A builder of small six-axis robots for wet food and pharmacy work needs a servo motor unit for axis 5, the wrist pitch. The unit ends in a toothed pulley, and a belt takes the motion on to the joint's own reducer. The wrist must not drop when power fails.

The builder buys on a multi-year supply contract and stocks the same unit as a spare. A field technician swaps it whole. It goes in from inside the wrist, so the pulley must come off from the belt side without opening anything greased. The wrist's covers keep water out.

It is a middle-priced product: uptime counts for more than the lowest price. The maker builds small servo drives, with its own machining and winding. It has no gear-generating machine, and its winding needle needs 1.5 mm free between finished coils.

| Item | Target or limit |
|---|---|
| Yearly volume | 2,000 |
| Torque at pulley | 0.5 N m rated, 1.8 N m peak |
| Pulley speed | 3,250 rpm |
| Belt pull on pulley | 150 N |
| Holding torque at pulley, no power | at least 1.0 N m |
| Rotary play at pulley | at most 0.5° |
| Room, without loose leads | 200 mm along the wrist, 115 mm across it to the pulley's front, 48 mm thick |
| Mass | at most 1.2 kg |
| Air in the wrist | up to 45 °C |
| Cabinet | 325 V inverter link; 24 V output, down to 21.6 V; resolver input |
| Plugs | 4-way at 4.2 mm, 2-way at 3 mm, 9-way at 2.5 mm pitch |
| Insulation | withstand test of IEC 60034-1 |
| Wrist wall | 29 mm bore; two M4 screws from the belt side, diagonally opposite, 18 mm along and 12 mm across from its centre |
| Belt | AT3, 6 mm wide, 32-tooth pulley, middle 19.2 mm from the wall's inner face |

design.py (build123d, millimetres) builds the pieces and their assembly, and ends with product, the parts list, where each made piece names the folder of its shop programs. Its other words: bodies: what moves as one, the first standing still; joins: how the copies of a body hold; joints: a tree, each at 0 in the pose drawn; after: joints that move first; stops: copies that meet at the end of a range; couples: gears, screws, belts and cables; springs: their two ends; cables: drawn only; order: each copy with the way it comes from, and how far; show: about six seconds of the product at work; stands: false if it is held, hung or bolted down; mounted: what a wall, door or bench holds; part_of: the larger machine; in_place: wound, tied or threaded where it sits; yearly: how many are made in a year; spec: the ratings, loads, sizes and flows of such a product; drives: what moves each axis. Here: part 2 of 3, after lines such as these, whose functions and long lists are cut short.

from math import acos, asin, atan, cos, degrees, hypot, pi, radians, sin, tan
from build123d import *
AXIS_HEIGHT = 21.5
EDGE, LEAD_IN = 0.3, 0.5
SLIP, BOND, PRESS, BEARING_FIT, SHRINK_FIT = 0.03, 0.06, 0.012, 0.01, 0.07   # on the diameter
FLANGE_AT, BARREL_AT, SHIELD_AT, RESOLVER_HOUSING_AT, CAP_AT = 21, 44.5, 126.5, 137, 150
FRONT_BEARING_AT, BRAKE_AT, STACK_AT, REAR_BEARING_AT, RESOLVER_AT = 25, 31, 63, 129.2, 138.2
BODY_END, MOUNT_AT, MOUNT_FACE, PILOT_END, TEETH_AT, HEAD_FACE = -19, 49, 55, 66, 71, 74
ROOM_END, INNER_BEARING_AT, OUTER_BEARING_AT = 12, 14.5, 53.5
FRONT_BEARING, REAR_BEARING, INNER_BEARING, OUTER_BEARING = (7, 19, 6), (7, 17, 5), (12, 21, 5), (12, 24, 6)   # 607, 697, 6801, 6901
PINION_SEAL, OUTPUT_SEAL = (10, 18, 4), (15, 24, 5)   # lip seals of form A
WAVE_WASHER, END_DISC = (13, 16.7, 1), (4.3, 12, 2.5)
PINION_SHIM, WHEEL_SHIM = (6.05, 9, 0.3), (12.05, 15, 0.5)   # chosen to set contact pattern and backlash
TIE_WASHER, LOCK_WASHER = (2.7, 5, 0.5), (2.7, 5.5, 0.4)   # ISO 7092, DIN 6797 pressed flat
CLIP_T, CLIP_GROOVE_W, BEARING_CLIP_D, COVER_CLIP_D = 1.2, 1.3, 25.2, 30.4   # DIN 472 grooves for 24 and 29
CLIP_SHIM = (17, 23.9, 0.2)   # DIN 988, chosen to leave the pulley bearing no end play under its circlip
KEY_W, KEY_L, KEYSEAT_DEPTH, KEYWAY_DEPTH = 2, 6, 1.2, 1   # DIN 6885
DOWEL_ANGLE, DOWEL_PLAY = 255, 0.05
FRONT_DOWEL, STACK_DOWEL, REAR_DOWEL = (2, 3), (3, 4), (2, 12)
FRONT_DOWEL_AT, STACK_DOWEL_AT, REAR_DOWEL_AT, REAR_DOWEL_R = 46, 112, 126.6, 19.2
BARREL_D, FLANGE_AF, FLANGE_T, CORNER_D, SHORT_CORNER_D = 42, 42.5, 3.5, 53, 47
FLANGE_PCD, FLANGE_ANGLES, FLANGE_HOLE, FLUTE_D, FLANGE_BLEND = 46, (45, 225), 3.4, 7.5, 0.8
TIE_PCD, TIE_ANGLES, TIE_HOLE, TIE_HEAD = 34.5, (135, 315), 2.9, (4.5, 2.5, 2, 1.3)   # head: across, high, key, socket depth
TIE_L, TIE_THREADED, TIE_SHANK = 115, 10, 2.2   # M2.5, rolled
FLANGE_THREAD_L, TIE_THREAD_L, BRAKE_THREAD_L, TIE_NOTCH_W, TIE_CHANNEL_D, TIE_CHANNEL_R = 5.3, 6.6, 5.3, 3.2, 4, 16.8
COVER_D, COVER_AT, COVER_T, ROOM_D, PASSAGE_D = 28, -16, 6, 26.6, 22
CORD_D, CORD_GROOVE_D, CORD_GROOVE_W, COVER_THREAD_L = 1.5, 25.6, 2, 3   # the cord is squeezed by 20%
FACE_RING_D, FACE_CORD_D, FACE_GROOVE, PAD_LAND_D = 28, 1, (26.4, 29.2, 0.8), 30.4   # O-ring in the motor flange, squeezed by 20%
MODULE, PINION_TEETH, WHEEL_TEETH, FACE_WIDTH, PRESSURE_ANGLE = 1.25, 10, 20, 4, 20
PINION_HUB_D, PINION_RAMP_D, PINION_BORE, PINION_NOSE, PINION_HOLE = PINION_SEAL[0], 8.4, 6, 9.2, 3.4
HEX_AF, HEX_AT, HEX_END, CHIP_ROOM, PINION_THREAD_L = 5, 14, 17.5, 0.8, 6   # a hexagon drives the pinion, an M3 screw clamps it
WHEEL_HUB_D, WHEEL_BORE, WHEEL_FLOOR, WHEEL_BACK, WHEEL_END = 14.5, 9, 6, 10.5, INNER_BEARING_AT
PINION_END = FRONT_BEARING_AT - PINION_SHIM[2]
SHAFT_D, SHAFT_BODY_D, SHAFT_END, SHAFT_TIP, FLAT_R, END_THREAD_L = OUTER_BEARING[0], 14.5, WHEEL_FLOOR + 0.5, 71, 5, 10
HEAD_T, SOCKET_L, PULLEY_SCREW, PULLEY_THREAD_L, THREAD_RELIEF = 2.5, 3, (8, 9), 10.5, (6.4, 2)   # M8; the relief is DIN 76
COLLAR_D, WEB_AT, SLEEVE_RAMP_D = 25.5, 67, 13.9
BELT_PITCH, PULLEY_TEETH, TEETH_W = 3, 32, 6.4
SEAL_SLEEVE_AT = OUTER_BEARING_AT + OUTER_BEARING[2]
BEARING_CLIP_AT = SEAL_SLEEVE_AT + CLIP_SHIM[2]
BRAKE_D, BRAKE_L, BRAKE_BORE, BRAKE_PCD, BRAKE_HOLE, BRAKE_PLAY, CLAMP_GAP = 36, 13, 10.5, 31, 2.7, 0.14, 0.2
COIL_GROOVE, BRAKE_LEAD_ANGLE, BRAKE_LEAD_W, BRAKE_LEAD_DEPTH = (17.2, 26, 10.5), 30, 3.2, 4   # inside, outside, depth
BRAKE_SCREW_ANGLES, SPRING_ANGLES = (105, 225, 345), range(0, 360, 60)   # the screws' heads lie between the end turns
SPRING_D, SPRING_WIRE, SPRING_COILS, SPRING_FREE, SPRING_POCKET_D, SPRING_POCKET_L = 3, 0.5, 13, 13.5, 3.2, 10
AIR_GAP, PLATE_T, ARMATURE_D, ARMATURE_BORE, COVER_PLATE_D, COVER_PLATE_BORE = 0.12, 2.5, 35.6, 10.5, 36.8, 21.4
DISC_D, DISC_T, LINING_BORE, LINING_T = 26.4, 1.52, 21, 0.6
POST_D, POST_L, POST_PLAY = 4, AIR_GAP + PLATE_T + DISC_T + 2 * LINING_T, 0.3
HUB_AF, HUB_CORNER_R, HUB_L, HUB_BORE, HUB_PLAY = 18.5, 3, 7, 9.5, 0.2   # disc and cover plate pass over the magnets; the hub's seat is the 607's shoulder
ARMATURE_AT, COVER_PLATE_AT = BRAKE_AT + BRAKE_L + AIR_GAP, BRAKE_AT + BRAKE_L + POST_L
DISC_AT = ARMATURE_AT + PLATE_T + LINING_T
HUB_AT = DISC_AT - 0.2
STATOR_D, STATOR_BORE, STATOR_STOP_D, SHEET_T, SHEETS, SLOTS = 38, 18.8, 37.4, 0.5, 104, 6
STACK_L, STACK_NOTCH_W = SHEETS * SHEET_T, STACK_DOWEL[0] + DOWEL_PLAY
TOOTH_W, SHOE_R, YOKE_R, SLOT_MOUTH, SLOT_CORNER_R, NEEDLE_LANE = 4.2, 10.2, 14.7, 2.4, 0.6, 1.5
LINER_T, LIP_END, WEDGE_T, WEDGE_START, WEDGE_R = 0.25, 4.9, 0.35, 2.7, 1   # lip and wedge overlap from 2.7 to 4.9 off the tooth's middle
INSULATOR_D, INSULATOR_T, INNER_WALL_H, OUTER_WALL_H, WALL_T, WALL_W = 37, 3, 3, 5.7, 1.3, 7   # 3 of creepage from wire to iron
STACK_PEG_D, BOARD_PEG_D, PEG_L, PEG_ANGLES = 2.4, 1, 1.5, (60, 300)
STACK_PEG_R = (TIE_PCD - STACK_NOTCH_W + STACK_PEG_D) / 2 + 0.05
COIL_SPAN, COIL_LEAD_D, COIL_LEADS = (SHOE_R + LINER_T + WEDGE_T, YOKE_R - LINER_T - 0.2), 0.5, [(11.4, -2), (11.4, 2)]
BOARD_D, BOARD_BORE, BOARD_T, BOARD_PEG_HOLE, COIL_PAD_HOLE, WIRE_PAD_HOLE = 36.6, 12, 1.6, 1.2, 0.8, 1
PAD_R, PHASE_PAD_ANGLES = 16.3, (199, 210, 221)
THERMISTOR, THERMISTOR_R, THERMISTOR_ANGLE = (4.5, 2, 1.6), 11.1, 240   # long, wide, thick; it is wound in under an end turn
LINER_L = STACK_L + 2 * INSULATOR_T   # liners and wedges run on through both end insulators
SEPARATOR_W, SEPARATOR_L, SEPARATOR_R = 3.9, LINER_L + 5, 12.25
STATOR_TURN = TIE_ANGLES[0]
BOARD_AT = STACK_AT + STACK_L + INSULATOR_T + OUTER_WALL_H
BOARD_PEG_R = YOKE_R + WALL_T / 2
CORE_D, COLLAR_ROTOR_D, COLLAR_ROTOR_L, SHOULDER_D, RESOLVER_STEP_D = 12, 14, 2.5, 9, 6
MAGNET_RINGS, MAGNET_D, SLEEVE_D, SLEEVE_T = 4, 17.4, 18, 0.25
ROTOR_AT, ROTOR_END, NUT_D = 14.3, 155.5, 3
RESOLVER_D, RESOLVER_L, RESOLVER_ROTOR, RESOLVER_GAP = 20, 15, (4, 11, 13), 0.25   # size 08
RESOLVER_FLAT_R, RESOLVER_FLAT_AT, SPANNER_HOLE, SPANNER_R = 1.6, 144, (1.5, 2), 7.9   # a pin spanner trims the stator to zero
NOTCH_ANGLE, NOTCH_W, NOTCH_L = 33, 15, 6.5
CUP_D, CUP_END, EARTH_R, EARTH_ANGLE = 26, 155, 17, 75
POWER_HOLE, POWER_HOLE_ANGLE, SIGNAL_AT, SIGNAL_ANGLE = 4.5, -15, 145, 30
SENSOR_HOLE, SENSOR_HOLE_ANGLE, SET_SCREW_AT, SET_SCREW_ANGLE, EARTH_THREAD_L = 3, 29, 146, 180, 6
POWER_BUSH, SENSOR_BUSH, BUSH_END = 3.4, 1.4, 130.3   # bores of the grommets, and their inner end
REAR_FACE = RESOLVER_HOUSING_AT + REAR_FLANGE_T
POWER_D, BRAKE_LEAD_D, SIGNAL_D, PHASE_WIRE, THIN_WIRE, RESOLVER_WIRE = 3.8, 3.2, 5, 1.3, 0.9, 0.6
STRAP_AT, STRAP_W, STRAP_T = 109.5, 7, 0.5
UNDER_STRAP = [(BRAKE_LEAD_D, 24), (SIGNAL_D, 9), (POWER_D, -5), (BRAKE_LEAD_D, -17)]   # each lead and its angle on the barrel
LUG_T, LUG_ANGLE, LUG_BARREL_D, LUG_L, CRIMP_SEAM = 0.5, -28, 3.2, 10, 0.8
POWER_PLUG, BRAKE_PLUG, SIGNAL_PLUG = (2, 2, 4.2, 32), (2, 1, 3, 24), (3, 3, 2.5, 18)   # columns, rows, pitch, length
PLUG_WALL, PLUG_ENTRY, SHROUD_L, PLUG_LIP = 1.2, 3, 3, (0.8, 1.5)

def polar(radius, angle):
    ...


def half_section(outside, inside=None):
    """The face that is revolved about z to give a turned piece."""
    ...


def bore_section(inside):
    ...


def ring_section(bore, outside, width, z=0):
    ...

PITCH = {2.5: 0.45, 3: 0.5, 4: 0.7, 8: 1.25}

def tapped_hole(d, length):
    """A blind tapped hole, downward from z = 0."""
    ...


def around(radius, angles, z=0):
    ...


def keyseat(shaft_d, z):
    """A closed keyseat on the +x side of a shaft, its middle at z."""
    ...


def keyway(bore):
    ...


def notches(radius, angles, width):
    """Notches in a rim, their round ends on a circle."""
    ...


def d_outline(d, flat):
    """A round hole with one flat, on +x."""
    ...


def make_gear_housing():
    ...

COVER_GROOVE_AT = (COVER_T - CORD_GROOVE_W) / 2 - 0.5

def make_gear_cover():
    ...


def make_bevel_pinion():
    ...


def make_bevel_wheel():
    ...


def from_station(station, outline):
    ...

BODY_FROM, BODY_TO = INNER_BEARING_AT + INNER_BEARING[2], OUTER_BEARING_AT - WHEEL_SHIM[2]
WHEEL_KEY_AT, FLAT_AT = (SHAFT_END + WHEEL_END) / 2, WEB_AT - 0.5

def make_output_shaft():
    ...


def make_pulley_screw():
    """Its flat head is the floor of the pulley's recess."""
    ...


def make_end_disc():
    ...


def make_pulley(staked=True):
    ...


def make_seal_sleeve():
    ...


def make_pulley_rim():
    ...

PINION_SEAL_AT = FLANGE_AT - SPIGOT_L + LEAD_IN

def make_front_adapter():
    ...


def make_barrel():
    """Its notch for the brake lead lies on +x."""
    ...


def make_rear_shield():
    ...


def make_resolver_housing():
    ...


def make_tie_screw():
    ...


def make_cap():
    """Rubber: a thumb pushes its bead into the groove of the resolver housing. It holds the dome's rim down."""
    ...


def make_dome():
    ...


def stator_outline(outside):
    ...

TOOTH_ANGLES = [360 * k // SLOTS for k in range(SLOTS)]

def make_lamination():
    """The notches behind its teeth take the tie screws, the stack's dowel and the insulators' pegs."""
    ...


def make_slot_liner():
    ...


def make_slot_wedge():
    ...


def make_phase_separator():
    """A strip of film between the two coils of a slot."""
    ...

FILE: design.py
def make_end_insulator():
    top = Plane.XY.offset(INSULATOR_T)
    with BuildPart() as p:
        extrude(stator_outline(INSULATOR_D), INSULATOR_T)
        with BuildSketch(top):   # walls that keep the coils off the rotor
            with PolarLocations(SHOE_R, SLOTS):
                Rectangle(2 * WALL_T, WALL_W, align=(Align.MAX, Align.CENTER))
                Rectangle(2 * (COIL_SPAN[0] - SHOE_R), TOOTH_W - 2 * SLOT_CORNER_R)
            Circle(STATOR_BORE / 2, mode=Mode.SUBTRACT)
        extrude(amount=INNER_WALL_H - 0.1)
        with BuildSketch(top):   # walls that carry the board
            with PolarLocations(BOARD_PEG_R, SLOTS):
                Rectangle(WALL_T, WALL_W)
        extrude(amount=OUTER_WALL_H, taper=0.75)
        extrude(notches(TIE_PCD / 2, [a for a in TOOTH_ANGLES if a not in PEG_ANGLES], STACK_NOTCH_W), INSULATOR_T + OUTER_WALL_H, mode=Mode.SUBTRACT)
        with Locations(*around(THERMISTOR_R, [THERMISTOR_ANGLE], INSULATOR_T - THERMISTOR[2])):   # the thermistor's channel
            Box(STATOR_D / 2, THERMISTOR[1] + 0.1, STATOR_D / 2, align=(Align.MIN, Align.CENTER, Align.MIN), mode=Mode.SUBTRACT)
        with Locations(*around(BOARD_PEG_R, PEG_ANGLES, INSULATOR_T + OUTER_WALL_H)):
            Cylinder(BOARD_PEG_D / 2, PEG_L, align=(Align.CENTER, Align.CENTER, Align.MIN))
        with Locations(*around(STACK_PEG_R, PEG_ANGLES)):   # pegs in the stack's free notches
            Cylinder(STACK_PEG_D / 2, PEG_L, align=(Align.CENTER, Align.CENTER, Align.MAX))
    return p.part


def make_coil():
    """Lies round the tooth on +x; z = 0 is the front of the stack. It leaves the winding needle its lane; both ends rise through the board."""
    width, length = TOOTH_W + 2 * LINER_T, LINER_L
    with BuildPart() as p:
        for x in COIL_SPAN:
            build = x * tan(pi / SLOTS) - NEEDLE_LANE / 2 / cos(pi / SLOTS) - width / 2
            with BuildSketch(Plane.YZ.offset(x)), Locations((0, STACK_L / 2)):
                RectangleRounded(width + 2 * build, length + 2 * build, build)
        loft()
        with Locations((0, 0, STACK_L / 2)):
            Box(STATOR_D, width, length, mode=Mode.SUBTRACT)
        with Locations(*[(*at, STACK_L + INSULATOR_T + 1) for at in COIL_LEADS]):
            Cylinder(COIL_LEAD_D / 2, OUTER_WALL_H + BOARD_T - 0.5, align=(Align.CENTER, Align.CENTER, Align.MIN))
    return p.part


COIL_PADS = [[tuple(Vector(at).rotate(Axis.Z, angle))[:2] for at in COIL_LEADS] for angle in TOOTH_ANGLES]
PHASE_PADS = [polar(PAD_R, a) for a in PHASE_PAD_ANGLES]


def board_outline():
    with BuildSketch() as outline:
        Circle(BOARD_D / 2)
        Circle(BOARD_BORE / 2, mode=Mode.SUBTRACT)
        add(notches(TIE_PCD / 2, (0, 180, THERMISTOR_ANGLE), TIE_NOTCH_W), mode=Mode.SUBTRACT)
    return outline.sketch


def make_connection_board():
    """Joins opposite coils in series, makes the star point, and takes the phase wires. The thermistor's wires pass it in a notch."""
    with BuildPart() as p:
        extrude(board_outline(), BOARD_T)
        with Locations(*around(BOARD_PEG_R, PEG_ANGLES)):
            Hole(BOARD_PEG_HOLE / 2)
        with Locations(*[at for pair in COIL_PADS for at in pair]):
            Hole(COIL_PAD_HOLE / 2)
        with Locations(*PHASE_PADS):
            Hole(WIRE_PAD_HOLE / 2)
    return p.part


def make_thermistor():
    with BuildPart() as p:
        Box(*THERMISTOR, align=(Align.MIN, Align.CENTER, Align.MIN))
        fillet(p.edges().filter_by(Axis.X), 0.4)
    return p.part


# ================================================================ rotor
JOURNAL_D, MAGNETS_END = FRONT_BEARING[0] + BEARING_FIT / 2, STACK_AT + STACK_L
NUT_AT = RESOLVER_AT + RESOLVER_ROTOR[2]
ROTOR_SHAFT = from_station(ROTOR_AT, [
    (PINION_BORE - BEARING_FIT, ROTOR_AT), (PINION_BORE - BEARING_FIT, FRONT_BEARING_AT + 0.3), (JOURNAL_D, FRONT_BEARING_AT + 0.3, 0.2), (JOURNAL_D, BRAKE_AT),
    (HUB_BORE - SLIP, BRAKE_AT, 0.1), (HUB_BORE - SLIP, HUB_AT + HUB_L), (CORE_D - BOND, HUB_AT + HUB_L, EDGE), (CORE_D - BOND, MAGNETS_END),
    (COLLAR_ROTOR_D, MAGNETS_END), (COLLAR_ROTOR_D, MAGNETS_END + COLLAR_ROTOR_L, EDGE), (SHOULDER_D, MAGNETS_END + COLLAR_ROTOR_L), (SHOULDER_D, REAR_BEARING_AT),
    (JOURNAL_D, REAR_BEARING_AT), (JOURNAL_D, REAR_BEARING_AT + REAR_BEARING[2] + LEAD_IN, EDGE), (RESOLVER_STEP_D, REAR_BEARING_AT + REAR_BEARING[2] + LEAD_IN),
    (RESOLVER_STEP_D, RESOLVER_AT), (RESOLVER_ROTOR[0] - BEARING_FIT, RESOLVER_AT), (RESOLVER_ROTOR[0] - BEARING_FIT, NUT_AT - 1, 0.2), (NUT_D, NUT_AT - 1), (NUT_D, ROTOR_END, EDGE)])
HUB_KEY_AT = HUB_AT + HUB_L / 2


def shaft_hexagon():
    with BuildSketch() as outline:
        RegularPolygon((HEX_AF - SLIP) / 2, 6, major_radius=False)
    return outline.sketch


def make_rotor_shaft():
    with BuildPart() as p:
        revolve(half_section(ROTOR_SHAFT), Axis.Z)
        with BuildSketch():
            Circle(PINION_BORE)
            add(shaft_hexagon(), mode=Mode.SUBTRACT)
        extrude(amount=HEX_END - ROTOR_AT, mode=Mode.SUBTRACT)
        chamfer(p.edges().group_by(Axis.Z)[0], EDGE)
        with Locations(Rot(180, 0, 0)):
            add(tapped_hole(3, PINION_THREAD_L), mode=Mode.SUBTRACT)
        extrude(keyseat(HUB_BORE, HUB_KEY_AT - ROTOR_AT), KEY_W, mode=Mode.SUBTRACT)
        with Locations((RESOLVER_FLAT_R, 0, RESOLVER_FLAT_AT - ROTOR_AT)):
            Box(CORE_D, CORE_D, CORE_D, align=(Align.MIN, Align.CENTER, Align.MIN), mode=Mode.SUBTRACT)
    return p.part


def make_ring(bore, outside, width):
    """Magnets, linings, washers and shims; the brake's winding; coil springs at their fitted length."""
    with BuildPart() as p:
        revolve(ring_section(bore, outside, width), Axis.Z)
    return p.part


def make_magnet_sleeve():
    return make_ring(SLEEVE_D - 2 * SLEEVE_T, SLEEVE_D, STACK_L)


def make_resolver_stator():
    bore = RESOLVER_ROTOR[1] + 2 * RESOLVER_GAP
    with BuildPart() as p:
        revolve(half_section([(RESOLVER_D - SLIP, 0, EDGE), (RESOLVER_D - SLIP, RESOLVER_L, EDGE)], [(bore, 0, EDGE), (bore, RESOLVER_L, EDGE)]), Axis.Z)
        with Locations(*around(SPANNER_R, (SIGNAL_ANGLE + 90, SIGNAL_ANGLE - 90), RESOLVER_L)):
            Hole(SPANNER_HOLE[0] / 2, SPANNER_HOLE[1])
    return p.part


def make_resolver_rotor():
    """The flat in its bore clocks it to the magnet poles."""
    bore, outside, length = RESOLVER_ROTOR
    with BuildPart() as p:
        Cylinder(outside / 2, length, align=(Align.CENTER, Align.CENTER, Align.MIN))
        Cylinder(bore / 2, RESOLVER_FLAT_AT + LEAD_IN - RESOLVER_AT, align=(Align.CENTER, Align.CENTER, Align.MIN), mode=Mode.SUBTRACT)
        extrude(d_outline(bore, RESOLVER_FLAT_R + BEARING_FIT), length, mode=Mode.SUBTRACT)
    return p.part


# ================================================================ brake
BRAKE_OUTSIDE = [(BRAKE_D - BRAKE_PLAY, 0, LEAD_IN), (BRAKE_D - BRAKE_PLAY, BRAKE_L, EDGE)]
BRAKE_INSIDE = [(13, 0), (13, 0.5), (BRAKE_BORE, 0.5), (BRAKE_BORE, BRAKE_L)]   # relieved, so that it clamps the bearing's outer ring only


def make_brake_body():
    with BuildPart() as p:
        revolve(half_section(BRAKE_OUTSIDE, BRAKE_INSIDE), Axis.Z)
        revolve(ring_section(*COIL_GROOVE, BRAKE_L - COIL_GROOVE[2]), Axis.Z, mode=Mode.SUBTRACT)
        with Locations(*around(BRAKE_PCD / 2, BRAKE_SCREW_ANGLES)):
            Hole(BRAKE_HOLE / 2)
        with Locations(*around(BRAKE_PCD / 2, SPRING_ANGLES, BRAKE_L)):
            Hole(SPRING_POCKET_D / 2, SPRING_POCKET_L)
        with Locations(*around(COIL_GROOVE[1] / 2 - 1, [BRAKE_LEAD_ANGLE], BRAKE_L)):
            Box(BRAKE_D / 2, BRAKE_LEAD_W, BRAKE_LEAD_DEPTH, align=(Align.MIN, Align.CENTER, Align.MAX), mode=Mode.SUBTRACT)
        extrude(notches(TIE_PCD / 2, TIE_ANGLES, TIE_NOTCH_W), BRAKE_L, mode=Mode.SUBTRACT)
    return p.part


def make_brake_spring():
    return make_ring(SPRING_D - 2 * SPRING_WIRE, SPRING_D, SPRING_POCKET_L + AIR_GAP)


def make_armature_plate():
    """Three notches slide on the spacers and take the torque; the others pass the tie screws and the coil's wires."""
    with BuildPart() as p:
        with BuildSketch():
            Circle(ARMATURE_D / 2)
            Circle(ARMATURE_BORE / 2, mode=Mode.SUBTRACT)
            add(notches(BRAKE_PCD / 2, BRAKE_SCREW_ANGLES, POST_D + POST_PLAY), mode=Mode.SUBTRACT)
            add(notches(TIE_PCD / 2, TIE_ANGLES, TIE_NOTCH_W), mode=Mode.SUBTRACT)
            add(notches(BRAKE_PCD / 2, [BRAKE_LEAD_ANGLE], BRAKE_LEAD_W), mode=Mode.SUBTRACT)
        extrude(amount=PLATE_T)
    return p.part


def make_cover_plate():
    with BuildPart() as p:
        with BuildSketch():
            Circle(COVER_PLATE_D / 2)
            Circle(COVER_PLATE_BORE / 2, mode=Mode.SUBTRACT)
            with Locations(*around(BRAKE_PCD / 2, BRAKE_SCREW_ANGLES)):
                Circle(BRAKE_HOLE / 2, mode=Mode.SUBTRACT)
            add(notches(TIE_PCD / 2, TIE_ANGLES, TIE_NOTCH_W), mode=Mode.SUBTRACT)
        extrude(amount=PLATE_T)
    return p.part


def hub_outline(play=0.0):
    with BuildSketch() as outline:
        RegularPolygon((HUB_AF + play) / 2, 6, major_radius=False)
        fillet(outline.vertices(), HUB_CORNER_R)
    return outline.sketch


def make_friction_disc():
    """The carrier of the two linings."""
    with BuildPart() as p:
        with BuildSketch():
            Circle(DISC_D / 2)
            add(hub_outline(HUB_PLAY), mode=Mode.SUBTRACT)
        extrude(amount=DISC_T)
    return p.part


HUB_INSIDE = [(HUB_BORE, 0, EDGE), (HUB_BORE, HUB_L, EDGE)]


def make_brake_hub():
    with BuildPart() as p:
        extrude(hub_outline(), HUB_L)
        chamfer(p.edges().group_by(Axis.Z)[-1], 2 * LEAD_IN)
        revolve(bore_section(HUB_INSIDE), Axis.Z, mode=Mode.SUBTRACT)
        extrude(keyway(HUB_BORE), HUB_L, mode=Mode.SUBTRACT)
    return p.part


def make_brake_spacer():
    return make_ring(BRAKE_HOLE, POST_D, POST_L)


# ================================================================ standard parts
def make_bearing_ring(size, outer):
    """The outer ring carries the row of balls, which runs in the inner ring's groove."""
    bore, outside, width = size
    split, pitch, ball = bore + 0.32 * (outside - bore), (bore + outside) / 4, 0.13 * (outside - bore)
    with BuildPart() as p:
        if outer:
            revolve(half_section([(outside, 0, EDGE), (outside, width, EDGE)], [(split + 0.4, 0), (split + 0.4, width)]), Axis.Z)
        else:
            revolve(half_section([(split, 0), (split, width)], [(bore, 0, EDGE), (bore, width, EDGE)]), Axis.Z)
        with Locations((0, 0, width / 2)):
            Torus(pitch, ball if outer else ball + SLIP, mode=Mode.ADD if outer else Mode.SUBTRACT)
    return p.part


def make_shaft_seal(bore, outside, width):
    """Its closed face lies on top, its lip points down toward the grease."""
    with BuildPart() as p:
        revolve(half_section([(outside, 0, EDGE), (outside, width, EDGE)],
                             [(outside - 2, 0), (outside - 2, width - 1.2), (bore + 3, width - 1.2), (bore + 2.4, 0.6), (bore + 0.6, 0.6), (bore - 0.3, 1.2), (bore + 1, 2.4), (bore + 0.4, width)]), Axis.Z)
    return p.part


def make_circlip(groove, band):
    with BuildPart() as p:
        with BuildSketch():
            Circle(groove / 2)
            with Locations((band / 4, 0)):
                Circle(groove / 2 - band * 0.75, mode=Mode.SUBTRACT)
            with Locations(*around(groove / 2 - 2.3, (-22, 22))):
                Circle(1.8)
                Circle(0.8, mode=Mode.SUBTRACT)
            Polygon((0, 0), polar(groove, -12), polar(groove, 12), align=None, mode=Mode.SUBTRACT)
        extrude(amount=CLIP_T)
    return p.part


def make_o_ring(middle, cord):
    with BuildPart() as p:
        Torus(middle / 2, cord / 2)
    return p.part


def make_key():
    with BuildPart() as p:
        extrude(keyseat(2 * KEYSEAT_DEPTH, 0), KEY_W)
    return p.part


def make_dowel(d, length):
    with BuildPart() as p:
        revolve(half_section([(d, 0, 0.1 * d), (d, length, 0.1 * d)]), Axis.Z)
    return p.part


def make_socket_screw(d, length):
    head, key = {2.5: (4.5, 2), 3: (5.5, 2.5), 4: (7, 3)}[d]
    with BuildPart() as p:
        revolve(half_section([(d, -length, 0.12 * d), (d, 0), (head, 0), (head, d, 0.1 * d)]), Axis.Z)
        with BuildSketch(Plane.XY.offset(d)):
            RegularPolygon(key / 2, 6, major_radius=False)
        extrude(amount=-0.55 * d, mode=Mode.SUBTRACT)
    return p.part


def make_earth_screw():
    with BuildPart() as p:
        revolve(half_section([(2.5, -8, EDGE), (2.5, 0), (5, 0), (5, 2.1)]), Axis.Z)
        fillet(p.edges().group_by(Axis.Z)[-1], 1.1)
        with Locations((0, 0, 2.1)), PolarLocations(0, 2, angular_range=180):
            Box(2.8, 0.6, 2.4, mode=Mode.SUBTRACT)
    return p.part


def make_set_screw():
    with BuildPart() as p:
        revolve(half_section([(2.5, -3, EDGE), (2.5, 0)]), Axis.Z)
        with BuildSketch():
            RegularPolygon(0.65, 6, major_radius=False)
        extrude(amount=-1.2, mode=Mode.SUBTRACT)
    return p.part


def make_nut():
    with BuildPart() as p:
        with BuildSketch():
            RegularPolygon(2.75, 6, major_radius=False)
        extrude(amount=2.4)
        revolve(half_section([(6.4, 0, 0.4), (6.4, 2.4, 0.4)], [(NUT_D, 0), (NUT_D, 2.4)]), Axis.Z, mode=Mode.INTERSECT)
    return p.part


# ================================================================ leads
def make_earth_lug():
    with BuildPart() as p:
        with BuildSketch():
            Circle(2.5)
            Rectangle(LUG_L, LUG_BARREL_D - 0.6, align=(Align.MIN, Align.CENTER))
            Circle(1.35, mode=Mode.SUBTRACT)
        extrude(amount=LUG_T)
        with BuildSketch(Plane.YZ.offset(LUG_L)), Locations((0, LUG_BARREL_D / 2)):
            RectangleRounded(LUG_BARREL_D + 0.4, LUG_BARREL_D - 0.4, 1)
            Circle(PHASE_WIRE / 2, mode=Mode.SUBTRACT)
            with Locations((0, LUG_BARREL_D / 2 - 0.2)):   # the seam of the crimp
                Rectangle(CRIMP_SEAM, CRIMP_SEAM, rotation=45, mode=Mode.SUBTRACT)
        extrude(amount=-LUG_L / 2)
    return p.part


def make_grommet(hole, bore):
    end, collar, tight = BUSH_END - REAR_FACE, hole + 1.5, hole + 0.2
    with BuildPart() as p:
        revolve(half_section([(tight, end, EDGE), (tight, 0), (collar, 0), (collar, 0.8, EDGE)], [(bore, end), (bore, 0.8)]), Axis.Z)
    return p.part


def strap_outline(gap):
    """Round the barrel and the leads that lie on it, gap further out."""
    circles = [(Vector(0, 0), BARREL_D / 2), *[(Vector(polar((BARREL_D + d) / 2, a)), d / 2) for d, a in (UNDER_STRAP[k] for k in (3, 1, 0))]]
    normals = []
    for (a, ra), (b, rb) in zip(circles, circles[1:] + circles[:1]):
        normals.append((b - a).normalized().rotate(Axis.Z, -degrees(acos((ra - rb) / (b - a).length))))
    with BuildSketch() as outline:
        with BuildLine():
            for k, ((a, ra), (b, rb)) in enumerate(zip(circles, circles[1:] + circles[:1])):
                middle = (normals[k - 1] + normals[k]).normalized() * (1 if k else -1)
                ThreePointArc(*[a + n * (ra + gap) for n in (normals[k - 1], middle, normals[k])])
                Line(a + normals[k] * (ra + gap), b + normals[k] * (rb + gap))
        make_face()
    return outline.sketch


def make_strap():
    with BuildPart() as p:
        extrude(strap_outline(STRAP_T), STRAP_W)
        with Locations(*around(BARREL_D / 2, [200], STRAP_W / 2)):   # its lock
            Box(3, 8, STRAP_W + 1.5, align=(Align.MIN, Align.CENTER, Align.CENTER))
        extrude(strap_outline(0), STRAP_W + 1, both=True, mode=Mode.SUBTRACT)
    return p.part


def make_lead_tie():
    with BuildPart() as p:
        Cylinder(3.6, 2.5)
        with Locations((4.2, 0)):
            Box(3.5, 4.5, 4.5)
        Hole(2.6)
    return p.part


def ways(plug):
    columns, rows, pitch, _ = plug
    return [((c - (columns - 1) / 2) * pitch, (r - (rows - 1) / 2) * pitch) for r in range(rows) for c in range(columns)]


def make_plug(plug, ears, shroud=0, lip=False):
    """The wires enter at z = 0; the keyed mouths with their pins lie at the far end, with the catch for the mate's latch."""
    columns, rows, pitch, length = plug
    width, height = columns * pitch + 2 * PLUG_WALL - 0.6, rows * pitch + 2 * PLUG_WALL - 0.6
    with BuildPart() as p:
        with BuildSketch():
            RectangleRounded(width, height, 0.5)
        extrude(amount=length)
        for side in ears:
            with Locations((side * width / 2, 0, 0)):
                Box(4, height * 0.55, length * 0.45, align=(Align.CENTER, Align.CENTER, Align.MIN))
        with BuildSketch(Plane.YZ):
            y = height / 2 * (1 if len(ears) == 2 else -1)
            Polygon((y * 0.9, length - 1), (y * 0.9, length - 4.5), (y + 1.3 * y / abs(y), length - 4.5), align=None)
        extrude(amount=1, both=True)
        if lip:
            with Locations((0, -height / 2, 0)):
                Box(width, 2 * PLUG_LIP[0], PLUG_LIP[1], align=(Align.CENTER, Align.CENTER, Align.MIN))
        if shroud:   # one open mouth, in which the walls between the ways stand back
            with Locations((0, 0, length)):
                Box(columns * pitch - 0.6, rows * pitch - 0.6, 2 * shroud, mode=Mode.SUBTRACT)
        with BuildSketch(Plane.XY.offset(length)) as mouths:
            with Locations(*ways(plug)):
                Rectangle(pitch - 0.6, pitch - 0.6)
            chamfer(mouths.vertices().group_by(Axis.Y)[0], 0.6)
            with Locations(*ways(plug)):
                Circle(pitch / 8, mode=Mode.SUBTRACT)
        extrude(amount=-8, mode=Mode.SUBTRACT)
        with Locations(*ways(plug)):
            Box(pitch - 1, pitch - 1, 2 * PLUG_ENTRY, mode=Mode.SUBTRACT)
    return p.part


# ================================================================ places
CENTRE = Vector(0, 0, AXIS_HEIGHT)


def on_motor(station, turn=0):
    return Location(Plane(CENTRE, x_dir=(1, 0, 0), z_dir=(0, -1, 0))) * Pos(0, 0, station) * Rot(0, 0, turn)


def on_output(station, turn=0):
    return Location(Plane(CENTRE, x_dir=(0, 1, 0), z_dir=(1, 0, 0))) * Pos(0, 0, station) * Rot(0, 0, turn)


def round_motor(station, radius, angles):
    return [on_motor(station, a) * Pos(radius, 0, 0) for a in angles]


def lying(x, y, z, heading, droop, roll):
    """A plug's place: it points to -y, turned by heading, dips by droop and is rolled about its length."""
    return Pos(x, y, z) * Rot(0, 0, heading) * Rot(90 + droop, 0, 0) * Rot(0, 0, roll)


FLIP = Rot(180, 0, 0)
WHEEL_TURN = 180 / WHEEL_TEETH
POWER_PLUG_PLACE = lying(-136.5, -58, 6.9, 15, 0, -123)
BRAKE_PLUG_PLACE = lying(-66, -69, 7.1, -4, 7, -42)
SIGNAL_PLUG_PLACE = lying(-38, -159, 12.5, -3, 26, -6)
LUG_PLACE = on_motor(REAR_FACE) * Pos(*polar(EARTH_R, EARTH_ANGLE)) * Rot(0, 0, LUG_ANGLE)
LEAD_TIE_PLACE = Pos(23, -143.5, AXIS_HEIGHT) * Rot(90, 0, 0) * Rot(0, -18, -20)


def lead(d, finish, *points):
    """A cable through points; a point may come as (point, direction), else it looks from its neighbour before to the next."""
    spots = [Vector(p[0] if len(p) == 2 else p) for p in points]
    runs = [(b - a).normalized() for a, b in zip(spots, spots[1:])]
    through = []
    for p, at, before, after in zip(points, spots, [runs[0], *runs], [*runs, runs[-1]]):
        way = Vector(p[1]) if len(p) == 2 else before + after
        through.append(["frame", [round(v, 2) for v in at], [round(v, 3) for v in way.normalized()]])
    return {"d": d, "finish": finish, "through": through}


def spot(place, x=0.0, y=0.0, z=0.0):
    return (place * Pos(x, y, z)).position


def along(place, axis=(0, 0, 1)):
    return spot(place, *axis) - place.position


def motor_spot(station, radius, angle, aside=0.0):
    return spot(on_motor(station, angle), radius, aside)


def strand(end, k, count, radius):
    """Where wire k of count enters the end (point, direction) of a sleeve."""
    way = Vector(end[1]).normalized()
    side = way.cross(Vector(0, 0, 1)).normalized()
    x, y = polar(radius, 360 * k / count)
    return Vector(end[0]) + side * x + side.cross(way) * y, way


def into_plug(place, plug, k):
    x, y = ways(plug)[k]
    return (spot(place, x, y, -0.5), along(place)), (spot(place, x, y, PLUG_ENTRY), along(place))


def under_strap(k, way):
    d, angle = UNDER_STRAP[k]
    return [(motor_spot(s, (BARREL_D + d) / 2, angle), way) for s in (STRAP_AT + STRAP_W, STRAP_AT)[::way[1]]]


FORE, AFT, SLEEVING = (0, 1, 0), (0, -1, 0), "black rubber"
POWER_START, POWER_END = ((22.2, -146, 21.5), (0.33, 1, 0)), ((-121.5, -33.5, 7), (-1, -0.75, 0.1))
BRAKE_START, BRAKE_END = (motor_spot(47.5, 19.5, NOTCH_ANGLE), (0.75, -0.6, 0.35)), ((-73, -46, 12.5), (-0.15, -1, 0))
SIGNAL_START = (motor_spot(SIGNAL_AT, CUP_D / 2, SIGNAL_ANGLE), along(on_motor(0, SIGNAL_ANGLE), (1, 0, -0.1)))
SIGNAL_END = ((-55, -106.5, 11.5), (1, -0.2, 0.2))
BOOT = [SIGNAL_START, (19.3, -142.3, 31), (24.4, -134.5, 30.2), (25, -125, 27)]
POWER_TAIL = [(-107, -14.5, 7), POWER_END]
POWER_BOOT = [POWER_START, (24, -138, 21.3), (23.8, -127, 20.3)]
SLEEVES = [
    lead(POWER_D, SLEEVING, *POWER_BOOT, *under_strap(2, FORE), (23, -98, 16.5), (23, -80, 12), (24, -57, 7), (25.8, -35, 4), (26.3, -18, 2.6), (22, -3, 2),
         (10, 17, 2), (-12, 32, 2), (-40, 30, 3), (-70, 12, 7), (-87, 2.5, 7.5), *POWER_TAIL),
    lead(BRAKE_LEAD_D, SLEEVING, BRAKE_START, (20, -52.5, 33.3), (21.6, -60, 30.5), (22.4, -69, 27), (22.7, -79, 25), (22.3, -92, 26.6),
         *under_strap(0, AFT), (23.8, -124, 30.2), (28.5, -128, 22.3), (24.4, -124, 15),
         *under_strap(3, FORE), (24.2, -87, 9), (27.2, -66, 6), (29.3, -45, 3.5), (30.2, -25, 2), (29.3, -13, 1.6), (25, 0, 1.6),
         (13, 21, 1.6), (-12, 37, 1.6), (-38, 36, 3.5), (-54, 25, 6.5), (-62, 8, 9.5), (-66.5, -11, 11.5), (-70, -31, 12.5), BRAKE_END),
    lead(SIGNAL_D, SLEEVING, *BOOT, *under_strap(1, FORE), (23.9, -82, 20), (24.5, -59, 13.3), (23, -36, 7.2), (21.7, -17, 3), (16.5, -1, 2.5), (6, 14, 2.5),
         (-12, 26, 2.5), (-38, 25, 2.5), (-57, 17, 2.5), (-67, 5, 2.5), (-74, -15, 2.5), (-79.5, -40, 2.5), (-83.5, -65, 2.5),
         (-84, -87, 3), (-80, -99, 4.3), (-70, -103.5, 7), SIGNAL_END),
    lead(POWER_D + 0.9, SLEEVING, *POWER_TAIL),   # heat-shrink ends
    lead(POWER_D + 1.4, SLEEVING, *POWER_BOOT),
    lead(SIGNAL_D + 2, SLEEVING, *BOOT[1:]),
]
WIRES = []
for k, (colour, pad) in enumerate(zip(("#a8326e", "black", "#2f66b3"), PHASE_PADS)):   # U, V, W
    x, y = polar(0.8, 120 * k - 120)
    hole = lambda station: (spot(on_motor(station, POWER_HOLE_ANGLE), PAD_R - x, y), AFT)
    start = strand(POWER_START, k + 1, 4, 0.95)
    WIRES += [lead(PHASE_WIRE, colour + " plastic", (spot(on_motor(BOARD_AT + BOARD_T, STATOR_TURN), *pad), AFT), hole(BUSH_END), hole(144),
                   ((hole(144)[0] + start[0]) / 2 + Vector(-0.5, -4.5, 0), (1, 0, 0.8)), start),
              lead(PHASE_WIRE, colour + " plastic", strand(POWER_END, k + 1, 4, 0.95), *into_plug(POWER_PLUG_PLACE, POWER_PLUG, (3, 0, 2)[k]))]
WIRES += [lead(PHASE_WIRE, "#2e8b4a plastic", (spot(LUG_PLACE, LUG_L - 2, 0, LUG_BARREL_D / 2), along(LUG_PLACE, (1, 0, 0))),
               (16, -141.5, 30), (16, -146, 24.5), (19, -149.5, 22), strand(POWER_START, 0, 4, 0.95)),   # earth
          lead(PHASE_WIRE, "#2e8b4a plastic", strand(POWER_END, 0, 4, 0.95), *into_plug(POWER_PLUG_PLACE, POWER_PLUG, 1))]
for k, colour in enumerate(("#b5232f", "grey")):   # brake, 24 V and 0 V
    side, slot = 0.5 - k, BRAKE_AT + BRAKE_L - BRAKE_LEAD_DEPTH + 1.5
    outward = along(on_motor(0, BRAKE_LEAD_ANGLE), (1, 0, 0))
    WIRES += [lead(THIN_WIRE, colour + " plastic", (motor_spot(slot, COIL_GROOVE[1] / 2 - 0.1, BRAKE_LEAD_ANGLE, side), outward),
                   (motor_spot(slot + 3, 15.9, BRAKE_LEAD_ANGLE, side), AFT), strand(BRAKE_START, k, 2, 0.6)),
              lead(THIN_WIRE, colour + " plastic", strand(BRAKE_END, k, 2, 0.6), *into_plug(BRAKE_PLUG_PLACE, BRAKE_PLUG, 1 - k))]
for k, colour in enumerate(("black", "#b5232f", "#2f66b3", "#2f66b3", "#e8a31c", "black", "#d9481f", "black")):   # R1, R2, S1 to S4, thermistor
    end, outward = strand(SIGNAL_END, k, 8, 1.6), along(on_motor(0, SIGNAL_ANGLE), (1, 0, 0))
    x, y = ways(SIGNAL_PLUG)[7 - k]
    WIRES.append(lead(THIN_WIRE + 0.2, colour + " plastic", end, (Vector(-43 + 0.5 * x, -115, 13 + 0.5 * y), (0.45, -1, 0)),
                      (-39.5 + 1.8 * x, -140, 14.5 + y), *into_plug(SIGNAL_PLUG_PLACE, SIGNAL_PLUG, 7 - k)))
    if k < 6:   # the resolver's own leads: out of its rear face, forward along the slot, and spliced in the boot
        row, column = divmod(k, 3)
        way = lambda station, radius: motor_spot(station, radius, SIGNAL_ANGLE, (column - 1) * (RESOLVER_WIRE + 0.1))
        rear, turn, out = RESOLVER_AT + RESOLVER_L, 1.5 + 0.7 * row, 10.4 + 0.7 * row
        WIRES.append(lead(RESOLVER_WIRE, colour + " plastic", (way(rear, out - 2 * turn), AFT), (way(rear + turn, out - turn), outward), (way(rear, out), FORE),
                          (way(SIGNAL_AT + 2.2, out), FORE), (way(SIGNAL_AT - 0.4 + 0.7 * row, CUP_D / 2), outward)))
for side in (-0.35, 0.35):   # the thermistor's own leads: out of its channel, past the board, through their grommet into the boot
    at = lambda station, radius, angle=STATOR_TURN + THERMISTOR_ANGLE: motor_spot(station, radius, angle, side)
    level, outward = STACK_AT + STACK_L + INSULATOR_T - THERMISTOR[2] / 2, along(on_motor(0, STATOR_TURN + THERMISTOR_ANGLE), (1, 0, 0))
    WIRES.append(lead(RESOLVER_WIRE, "black plastic", (at(level, THERMISTOR_R + THERMISTOR[0]), outward), (at(level + 2, 17.6), AFT), (at(BOARD_AT + BOARD_T, 17.6), AFT),
                      *[(at(station, PAD_R, SENSOR_HOLE_ANGLE), AFT) for station in (BUSH_END, REAR_FACE, SIGNAL_AT - 1)]))

if __name__ == "__main__":
    lamination, liner, wedge, insulator, coil = make_lamination(), make_slot_liner(), make_slot_wedge(), make_end_insulator(), make_coil()
    magnet, lining, separator = make_ring(CORE_D, MAGNET_D, STACK_L / MAGNET_RINGS), make_ring(LINING_BORE, DISC_D, LINING_T), make_phase_separator()
    beside_coil = Pos(SEPARATOR_R, LINER_T - NEEDLE_LANE / 2, (STACK_L - SEPARATOR_L) / 2) * Rot(90, 0, 0)
    spring, post, rim, key = make_brake_spring(), make_brake_spacer(), make_pulley_rim(), make_key()
    brake_screw, flange_screw, tie_screw, tie_washer = make_socket_screw(2.5, 25), make_socket_screw(3, 8), make_tie_screw(), make_ring(*TIE_WASHER)
    assembly = Compound(children=[
        Pos(CENTRE) * make_gear_housing(),  # Gear housing-1
        on_output(COVER_AT) * make_gear_cover(),  # Gear cover-1

        on_output(COVER_AT + COVER_GROOVE_AT + CORD_GROOVE_W / 2) * make_o_ring((CORD_GROOVE_D + COVER_D) / 2, CORD_D),  # Cover O-ring-1
        on_output(COVER_AT - CLIP_T) * make_circlip(COVER_CLIP_D, 3),  # Cover circlip-1
        on_output(0, WHEEL_TURN) * make_bevel_wheel(),  # Bevel wheel-1
        on_output(SHAFT_END, WHEEL_TURN) * make_output_shaft(),  # Output shaft-1
        on_output(WHEEL_FLOOR - END_DISC[2]) * make_end_disc(),  # End disc-1
        on_output(WHEEL_FLOOR - END_DISC[2]) * FLIP * make_socket_screw(4, 10),  # End screw-1
        on_output(WHEEL_KEY_AT, WHEEL_TURN) * Pos(WHEEL_BORE / 2 - KEYSEAT_DEPTH, 0, 0) * key,  # Key-1
        on_output(BODY_TO) * make_ring(*WHEEL_SHIM),  # Backlash shim-1
        on_output(INNER_BEARING_AT) * make_bearing_ring(INNER_BEARING, False),  # Wheel bearing inner ring-1
        on_output(INNER_BEARING_AT) * make_bearing_ring(INNER_BEARING, True),  # Wheel bearing outer ring-1
        on_output(OUTER_BEARING_AT) * make_bearing_ring(OUTER_BEARING, False),  # Pulley bearing inner ring-1
        on_output(OUTER_BEARING_AT) * make_bearing_ring(OUTER_BEARING, True),  # Pulley bearing outer ring-1
        on_output(SEAL_SLEEVE_AT) * make_ring(*CLIP_SHIM),  # Bearing shim-1
        on_output(BEARING_CLIP_AT) * make_circlip(BEARING_CLIP_D, 2.6),  # Bearing circlip-1
        on_output(PILOT_END - OUTPUT_SEAL[2]) * make_shaft_seal(*OUTPUT_SEAL),  # Output seal-1
        on_output(SEAL_SLEEVE_AT) * make_seal_sleeve(),  # Seal sleeve-1
        on_output(WEB_AT, WHEEL_TURN) * make_pulley(),  # Pulley-1
        on_output(TEETH_AT) * FLIP * rim,  # Pulley rim-1
        on_output(TEETH_AT + TEETH_W) * rim,  # Pulley rim-2
        on_output(HEAD_FACE - HEAD_T) * make_pulley_screw(),  # Pulley screw-1
        on_motor(0) * make_bevel_pinion(),  # Bevel pinion-1
        on_motor(PINION_END) * make_ring(*PINION_SHIM),  # Pinion shim-1
        on_motor(PINION_NOSE) * FLIP * make_socket_screw(3, 10),  # Pinion screw-1
        on_motor(FLANGE_AT) * make_front_adapter(),  # Front adapter-1
        on_motor(FRONT_DOWEL_AT, DOWEL_ANGLE) * Pos(BARREL_D / 2, 0, 0) * Rot(0, -90, 0) * make_dowel(*FRONT_DOWEL),  # Front dowel-1
        on_motor(FLANGE_AT + FACE_GROOVE[2] / 2) * make_o_ring(FACE_RING_D, FACE_CORD_D),  # Flange O-ring-1
        *[at * flange_screw for at in round_motor(FLANGE_AT + FLANGE_T, FLANGE_PCD / 2, FLANGE_ANGLES)],  # Flange screw
        on_motor(PINION_SEAL_AT) * make_shaft_seal(*PINION_SEAL),  # Pinion seal-1
        on_motor(FRONT_BEARING_AT) * make_bearing_ring(FRONT_BEARING, False),  # Front bearing inner ring-1
        on_motor(FRONT_BEARING_AT) * make_bearing_ring(FRONT_BEARING, True),  # Front bearing outer ring-1
        on_motor(REAR_BEARING_AT) * make_bearing_ring(REAR_BEARING, False),  # Rear bearing inner ring-1
        on_motor(REAR_BEARING_AT) * make_bearing_ring(REAR_BEARING, True),  # Rear bearing outer ring-1
        on_motor(BRAKE_AT) * make_brake_body(),  # Brake body-1
        on_motor(BRAKE_AT + BRAKE_L - COIL_GROOVE[2]) * make_ring(COIL_GROOVE[0] + 0.2, COIL_GROOVE[1] - 0.2, COIL_GROOVE[2] - 0.5),  # Brake coil-1
        *[at * spring for at in round_motor(BRAKE_AT + BRAKE_L - SPRING_POCKET_L, BRAKE_PCD / 2, SPRING_ANGLES)],  # Brake spring
        on_motor(ARMATURE_AT) * make_armature_plate(),  # Armature plate-1
        on_motor(DISC_AT) * make_friction_disc(),  # Friction disc-1
        *[on_motor(at) * lining for at in (DISC_AT - LINING_T, DISC_AT + DISC_T)],  # Friction lining
        *[at * post for at in round_motor(BRAKE_AT + BRAKE_L, BRAKE_PCD / 2, BRAKE_SCREW_ANGLES)],  # Brake spacer
        on_motor(COVER_PLATE_AT) * make_cover_plate(),  # Cover plate-1
        *[at * brake_screw for at in round_motor(COVER_PLATE_AT + PLATE_T, BRAKE_PCD / 2, BRAKE_SCREW_ANGLES)],  # Brake screw
        on_motor(HUB_AT) * make_brake_hub(),  # Brake hub-1
        on_motor(HUB_KEY_AT) * Pos(HUB_BORE / 2 - KEYSEAT_DEPTH, 0, 0) * key,  # Key-2
        on_motor(ROTOR_AT) * make_rotor_shaft(),  # Rotor shaft-1
        *[on_motor(STACK_AT + k * STACK_L / MAGNET_RINGS) * magnet for k in range(MAGNET_RINGS)],  # Magnet ring
        on_motor(STACK_AT) * make_magnet_sleeve(),  # Magnet sleeve-1
        on_motor(BARREL_AT, NOTCH_ANGLE) * make_barrel(),  # Barrel-1
        on_motor(STACK_DOWEL_AT, DOWEL_ANGLE) * Pos(BARREL_D / 2 - 0.1, 0, 0) * Rot(0, -90, 0) * make_dowel(*STACK_DOWEL),  # Stack dowel-1
        *[on_motor(STACK_AT + k * SHEET_T, STATOR_TURN) * lamination for k in range(SHEETS)],  # Lamination
        *[on_motor(STACK_AT - INSULATOR_T, STATOR_TURN + a + 180 / SLOTS) * liner for a in TOOTH_ANGLES],  # Slot liner
        *[on_motor(STACK_AT - INSULATOR_T, STATOR_TURN + a + 180 / SLOTS) * wedge for a in TOOTH_ANGLES],  # Slot wedge
        *[on_motor(STACK_AT, STATOR_TURN + a + 180 / SLOTS) * beside_coil * separator for a in TOOTH_ANGLES],  # Phase separator
        on_motor(STACK_AT, STATOR_TURN) * FLIP * insulator,  # End insulator-1
        on_motor(STACK_AT + STACK_L, STATOR_TURN) * insulator,  # End insulator-2
        *[on_motor(STACK_AT, STATOR_TURN + a) * coil for a in TOOTH_ANGLES],  # Stator coil
        on_motor(BOARD_AT, STATOR_TURN) * make_connection_board(),  # Connection board-1
        on_motor(STACK_AT + STACK_L, STATOR_TURN + THERMISTOR_ANGLE) * Pos(THERMISTOR_R, 0, INSULATOR_T - THERMISTOR[2]) * make_thermistor(),  # Thermistor-1
        on_motor(SHIELD_AT) * make_rear_shield(),  # Rear shield-1
        on_motor(REAR_DOWEL_AT, DOWEL_ANGLE) * Pos(REAR_DOWEL_R, 0, 0) * make_dowel(*REAR_DOWEL),  # Rear dowel-1
        on_motor(REAR_BEARING_AT + REAR_BEARING[2]) * make_ring(*WAVE_WASHER),  # Wave washer-1
        on_motor(RESOLVER_HOUSING_AT) * make_resolver_housing(),  # Resolver housing-1
        *[at * tie_washer for at in round_motor(REAR_FACE, TIE_PCD / 2, TIE_ANGLES)],  # Tie washer
        *[at * tie_screw for at in round_motor(REAR_FACE + TIE_WASHER[2], TIE_PCD / 2, TIE_ANGLES)],  # Tie screw
        on_motor(RESOLVER_AT) * make_resolver_stator(),  # Resolver stator-1
        on_motor(RESOLVER_AT) * make_resolver_rotor(),  # Resolver rotor-1
        on_motor(NUT_AT) * make_nut(),  # Resolver nut-1
        on_motor(SET_SCREW_AT, SET_SCREW_ANGLE) * Pos((RESOLVER_D - SLIP) / 2 + 3, 0, 0) * Rot(0, 90, 0) * make_set_screw(),  # Resolver set screw-1
        on_motor(CUP_END) * make_dome(),  # Dome-1
        on_motor(CAP_AT) * make_cap(),  # Cap-1
        LUG_PLACE * make_earth_lug(),  # Earth lug-1
        LUG_PLACE * Pos(0, 0, LUG_T) * make_ring(*LOCK_WASHER),  # Earth lock washer-1
        LUG_PLACE * Pos(0, 0, LUG_T + LOCK_WASHER[2]) * make_earth_screw(),  # Earth screw-1
        on_motor(REAR_FACE, POWER_HOLE_ANGLE) * Pos(PAD_R, 0, 0) * make_grommet(POWER_HOLE, POWER_BUSH),  # Power grommet-1
        on_motor(REAR_FACE, SENSOR_HOLE_ANGLE) * Pos(PAD_R, 0, 0) * make_grommet(SENSOR_HOLE, SENSOR_BUSH),  # Sensor grommet-1
        on_motor(STRAP_AT) * make_strap(),  # Cable strap-1
        LEAD_TIE_PLACE * make_lead_tie(),  # Cable tie-1
        POWER_PLUG_PLACE * make_plug(POWER_PLUG, [], SHROUD_L, lip=True),  # Power plug-1
        BRAKE_PLUG_PLACE * make_plug(BRAKE_PLUG, [-1], SHROUD_L),  # Brake plug-1
        SIGNAL_PLUG_PLACE * make_plug(SIGNAL_PLUG, [-1, 1]),  # Resolver plug-1
    ])


def copies(name, count):
    return [f"{name}-{k + 1}" for k in range(count)]


def made(folder, material, finish, **more):
    return {"folder": folder, "material": material, "finish": finish, **more}


def bought(name, material, finish, grams, **more):
    return {"bought": name, "material": material, "finish": finish, "grams": grams, **more}


def put(names, way, travel, **more):
    return {"put": [names] if isinstance(names, str) else names, "from": list(way), "travel": travel, **more}


ALUMINIUM, GEAR_STEEL, SHAFT_STEEL, TURNING_STEEL = "aluminium 6061-T6", "case-hardening steel 16MnCr5", "alloy steel 42CrMo4", "free-cutting steel 11SMnPb30"
LAMINATIONS, COILS, LINERS, MAGNETS = copies("Lamination", SHEETS), copies("Stator coil", SLOTS), copies("Slot liner", SLOTS), copies("Magnet ring", MAGNET_RINGS)
WEDGES, SPRINGS, POSTS = copies("Slot wedge", SLOTS), copies("Brake spring", len(SPRING_ANGLES)), copies("Brake spacer", len(BRAKE_SCREW_ANGLES))
SEPARATORS, LININGS, GROMMETS = copies("Phase separator", SLOTS), copies("Friction lining", 2), ["Power grommet-1", "Sensor grommet-1"]
OUT, IN, RATIO = (1, 0, 0), (-1, 0, 0), WHEEL_TEETH / PINION_TEETH
DOWEL_WAY = along(on_motor(0, DOWEL_ANGLE), (1, 0, 0))
RESOLVER = "brushless resolver size 08, 1 speed, 7 V 10 kHz"

product = {
    "name": "Robot axis 5 servo motor with bevel gearhead and pulley",
    "yearly": 2000,
    "part_of": "robot wrist",
    "stands": False,
    "mounted": ["Gear housing-1"],
    "pieces": {
        "Gear housing": made("gear_housing", "aluminium A380", "#a9a9a6 cast aluminium"),
        "Gear cover": made("gear_cover", ALUMINIUM, "aluminium"),
        "Bevel wheel": made("bevel_wheel", GEAR_STEEL, "steel"),
        "Bevel pinion": made("bevel_pinion", GEAR_STEEL, "steel"),
        "Output shaft": made("output_shaft", SHAFT_STEEL, "steel", threads=[{"male": False, "d": PULLEY_SCREW[0], "pitch": PITCH[PULLEY_SCREW[0]],
                             "from": [0, 0, SHAFT_TIP - SHAFT_END], "to": [0, 0, SHAFT_TIP - SHAFT_END - PULLEY_THREAD_L]}]),
        "Pulley screw": made("pulley_screw", SHAFT_STEEL, "steel", threads=[{"male": True, "d": PULLEY_SCREW[0], "pitch": PITCH[PULLEY_SCREW[0]],
                             "from": [0, 0, -PULLEY_SCREW[1]], "to": [0, 0, -THREAD_RELIEF[1]]}]),
        "End disc": made("end_disc", SHAFT_STEEL, "steel"),
        "Seal sleeve": made("seal_sleeve", "bearing steel 100Cr6", "steel"),
        "Pulley": made("pulley", ALUMINIUM, "#26262a anodised aluminium", inside="aluminium", set=True),
        "Pulley rim": made("pulley_rim", "steel DC01", "zinc steel"),
        "Front adapter": made("front_adapter", ALUMINIUM, "aluminium"),
        "Barrel": made("barrel", ALUMINIUM, "aluminium"),
        "Rear shield": made("rear_shield", ALUMINIUM, "aluminium"),
        "Resolver housing": made("resolver_housing", ALUMINIUM, "aluminium"),
        "Cap": made("cap", "rubber EPDM", "black rubber"),
        "Dome": made("dome", "stainless steel 304", "stainless steel"),
        "Lamination": made("lamination", "electrical steel M400-50A", "steel"),
        # The three films are the class F laminate of polyester film and fleece (DMD)
        "Phase separator": made("phase_separator", "PET", "white plastic"),
        "Slot liner": made("slot_liner", "PET", "white plastic"),
        "Slot wedge": made("slot_wedge", "PET", "white plastic"),
        "End insulator": made("end_insulator", "PBT-GF30 V0", "#e6dfc8 plastic"),
        "Connection board": made("connection_board", "FR4", "green"),
        "Rotor shaft": made("rotor_shaft", SHAFT_STEEL, "steel"),
        "Magnet sleeve": made("magnet_sleeve", "stainless steel 304", "stainless steel"),
        "Brake body": made("brake_body", TURNING_STEEL, "zinc steel"),
        "Brake spring": made("brake_spring", "spring steel", "steel"),
        "Armature plate": made("armature_plate", "steel DC01", "steel"),
        "Cover plate": made("cover_plate", "steel DC01", "steel"),
        "Friction disc": made("friction_disc", "aluminium 5052-H32", "aluminium"),
        "Brake hub": made("brake_hub", TURNING_STEEL, "steel"),
        "Brake spacer": made("brake_spacer", TURNING_STEEL, "steel"),
        "Tie screw": made("tie_screw", "bolt steel 23MnB4", "blackened steel",
                          threads=[{"male": True, "d": 2.5, "pitch": PITCH[2.5], "from": [0, 0, -TIE_L], "to": [0, 0, TIE_THREADED - TIE_L]}]),
        # Stator and brake coils are wound in the shop; only their wire is bought
        "Stator coil": bought("enamelled copper wire 0.3 class H, 110 turns, 3.7 ohm", "copper", "copper", 9.7),
        "Brake coil": bought("enamelled copper wire 0.17 class H, 1080 turns, resin potted, 24 V 10 W", "copper", "copper", 14.9),
        "Friction lining": bought("organic holding-brake lining 26.4 x 21 x 0.6, friction 0.4 or more, 250 C", "friction lining", "#5a4030 plastic", 0.25),
        "Magnet ring": bought("NdFeB ring N38SH 17.4 x 12 x 13, radially oriented, unmagnetised", "NdFeB", "nickel", 12.2),
        "Thermistor": bought("winding sensor NTC 10 k, in a double polyester sleeve, with PTFE leads, reinforced insulation 4 kV", "PET", "black plastic", 0.03),
        "Resolver stator": bought(RESOLVER, "steel", "steel", 19),
        "Resolver rotor": bought(RESOLVER, "steel", "copper", 7),
        "Front bearing inner ring": {"bought": "BEARING 607"},
        "Front bearing outer ring": {"bought": "BEARING 607"},
        "Rear bearing inner ring": {"bought": "BEARING 697"},
        "Rear bearing outer ring": {"bought": "BEARING 697"},
        "Wheel bearing inner ring": {"bought": "BEARING 6801"},
        "Wheel bearing outer ring": {"bought": "BEARING 6801"},
        "Pulley bearing inner ring": {"bought": "BEARING 6901"},
        "Pulley bearing outer ring": {"bought": "BEARING 6901"},
        "Output seal": bought("radial shaft seal form A 15x24x5", "rubber NBR", "black rubber", 2.5),
        "Pinion seal": bought("radial shaft seal form A 10x18x4 FKM", "rubber FKM", "black rubber", 1.3),
        "Cover O-ring": bought("O-ring 25x1.5 NBR", "rubber NBR", "black rubber", 0.2),
        "Flange O-ring": bought("O-ring 27x1 FKM", "rubber FKM", "black rubber", 0.1),
        "Cover circlip": bought("circlip DIN 472 29x1.2", "spring steel", "blackened steel", 1.9, flexible=True),
        "Bearing circlip": bought("circlip DIN 472 24x1.2", "spring steel", "blackened steel", 1.4, flexible=True),
        "Wave washer": bought("wave spring washer for bearing 697, 13 x 16.7, 1.8 free, 35 N at 1", "spring steel", "blackened steel", 0.2, flexible=True),
        "Backlash shim": bought("shim ring 12x15x0.5", "steel", "steel", 0.25),
        "Bearing shim": bought("shim ring DIN 988 17x24x0.2", "steel", "steel", 0.35),
        "Pinion shim": bought("shim ring 6x9x0.3", "steel", "steel", 0.08),
        "Earth lock washer": bought("toothed lock washer DIN 6797 A 2.7", "spring steel", "zinc steel", 0.04),
        "Tie washer": bought("washer ISO 7092 M2.5", "steel", "zinc steel", 0.05),
        "Key": bought("parallel key DIN 6885 A 2x2x6", "steel", "steel", 0.2),
        "Front dowel": {"bought": "ISO2338 2x3"},
        "Stack dowel": {"bought": "ISO2338 3x4"},
        "Rear dowel": {"bought": "ISO2338 2x12"},
        "Pinion screw": {"bought": "ISO4762 M3x10"},
        "End screw": {"bought": "ISO4762 M4x10"},
        "Flange screw": {"bought": "ISO4762 M3x8", "finish": "zinc steel"},
        "Brake screw": {"bought": "ISO4762 M2.5x25"},
        "Earth screw": {"bought": "ISO7045 M2.5x8", "finish": "zinc steel"},
        "Resolver set screw": {"bought": "ISO4026 M2.5x3"},
        "Resolver nut": {"bought": "ISO4032 M3"},
        "Earth lug": bought("ring terminal DIN 46234 2.5-0.5", "copper", "tin", 0.5),
        "Power grommet": bought("cable bush 4.5 x 3.4 x 10", "silicone", "black rubber", 0.1),
        "Sensor grommet": bought("cable bush 3 x 1.4 x 10", "silicone", "black rubber", 0.07),
        "Cable strap": bought("coated stainless cable tie 7 x 225", "stainless steel 304", "stainless steel", 4, flexible=True),
        "Cable tie": bought("cable tie 2.5 x 100", "PA6", "black plastic", 0.2, flexible=True),
        "Power plug": bought("plug 4 way, 4.2 pitch, 600 V 9 A, with crimp pins", "PA6", "#deded6 plastic", 4),
        "Brake plug": bought("plug 2 way, 3 pitch, 250 V 5 A, with crimp pins", "PA6", "#deded6 plastic", 2),
        "Resolver plug": bought("plug 9 way, 2.5 pitch, 250 V 3 A, with crimp pins", "PA6", "black plastic", 3),
    },
    "bodies": {
        "frame": ["Gear housing-1"],
        "output": ["Output shaft-1", "Seal sleeve-1", "Pulley-1", "Pulley rim-1", "Pulley rim-2", "Pulley screw-1", "Pulley bearing inner ring-1",
                   "Wheel bearing inner ring-1", "Backlash shim-1", "Bevel wheel-1", "Key-1", "End disc-1", "End screw-1"],
        # The friction disc turns with the rotor; it also floats along its hub
        "rotor": ["Rotor shaft-1", *MAGNETS, "Magnet sleeve-1", "Brake hub-1", "Key-2", "Friction disc-1", *LININGS, "Front bearing inner ring-1", "Rear bearing inner ring-1",
                  "Bevel pinion-1", "Pinion shim-1", "Pinion screw-1", "Resolver rotor-1", "Resolver nut-1"],
        "armature": ["Armature plate-1"],
    },
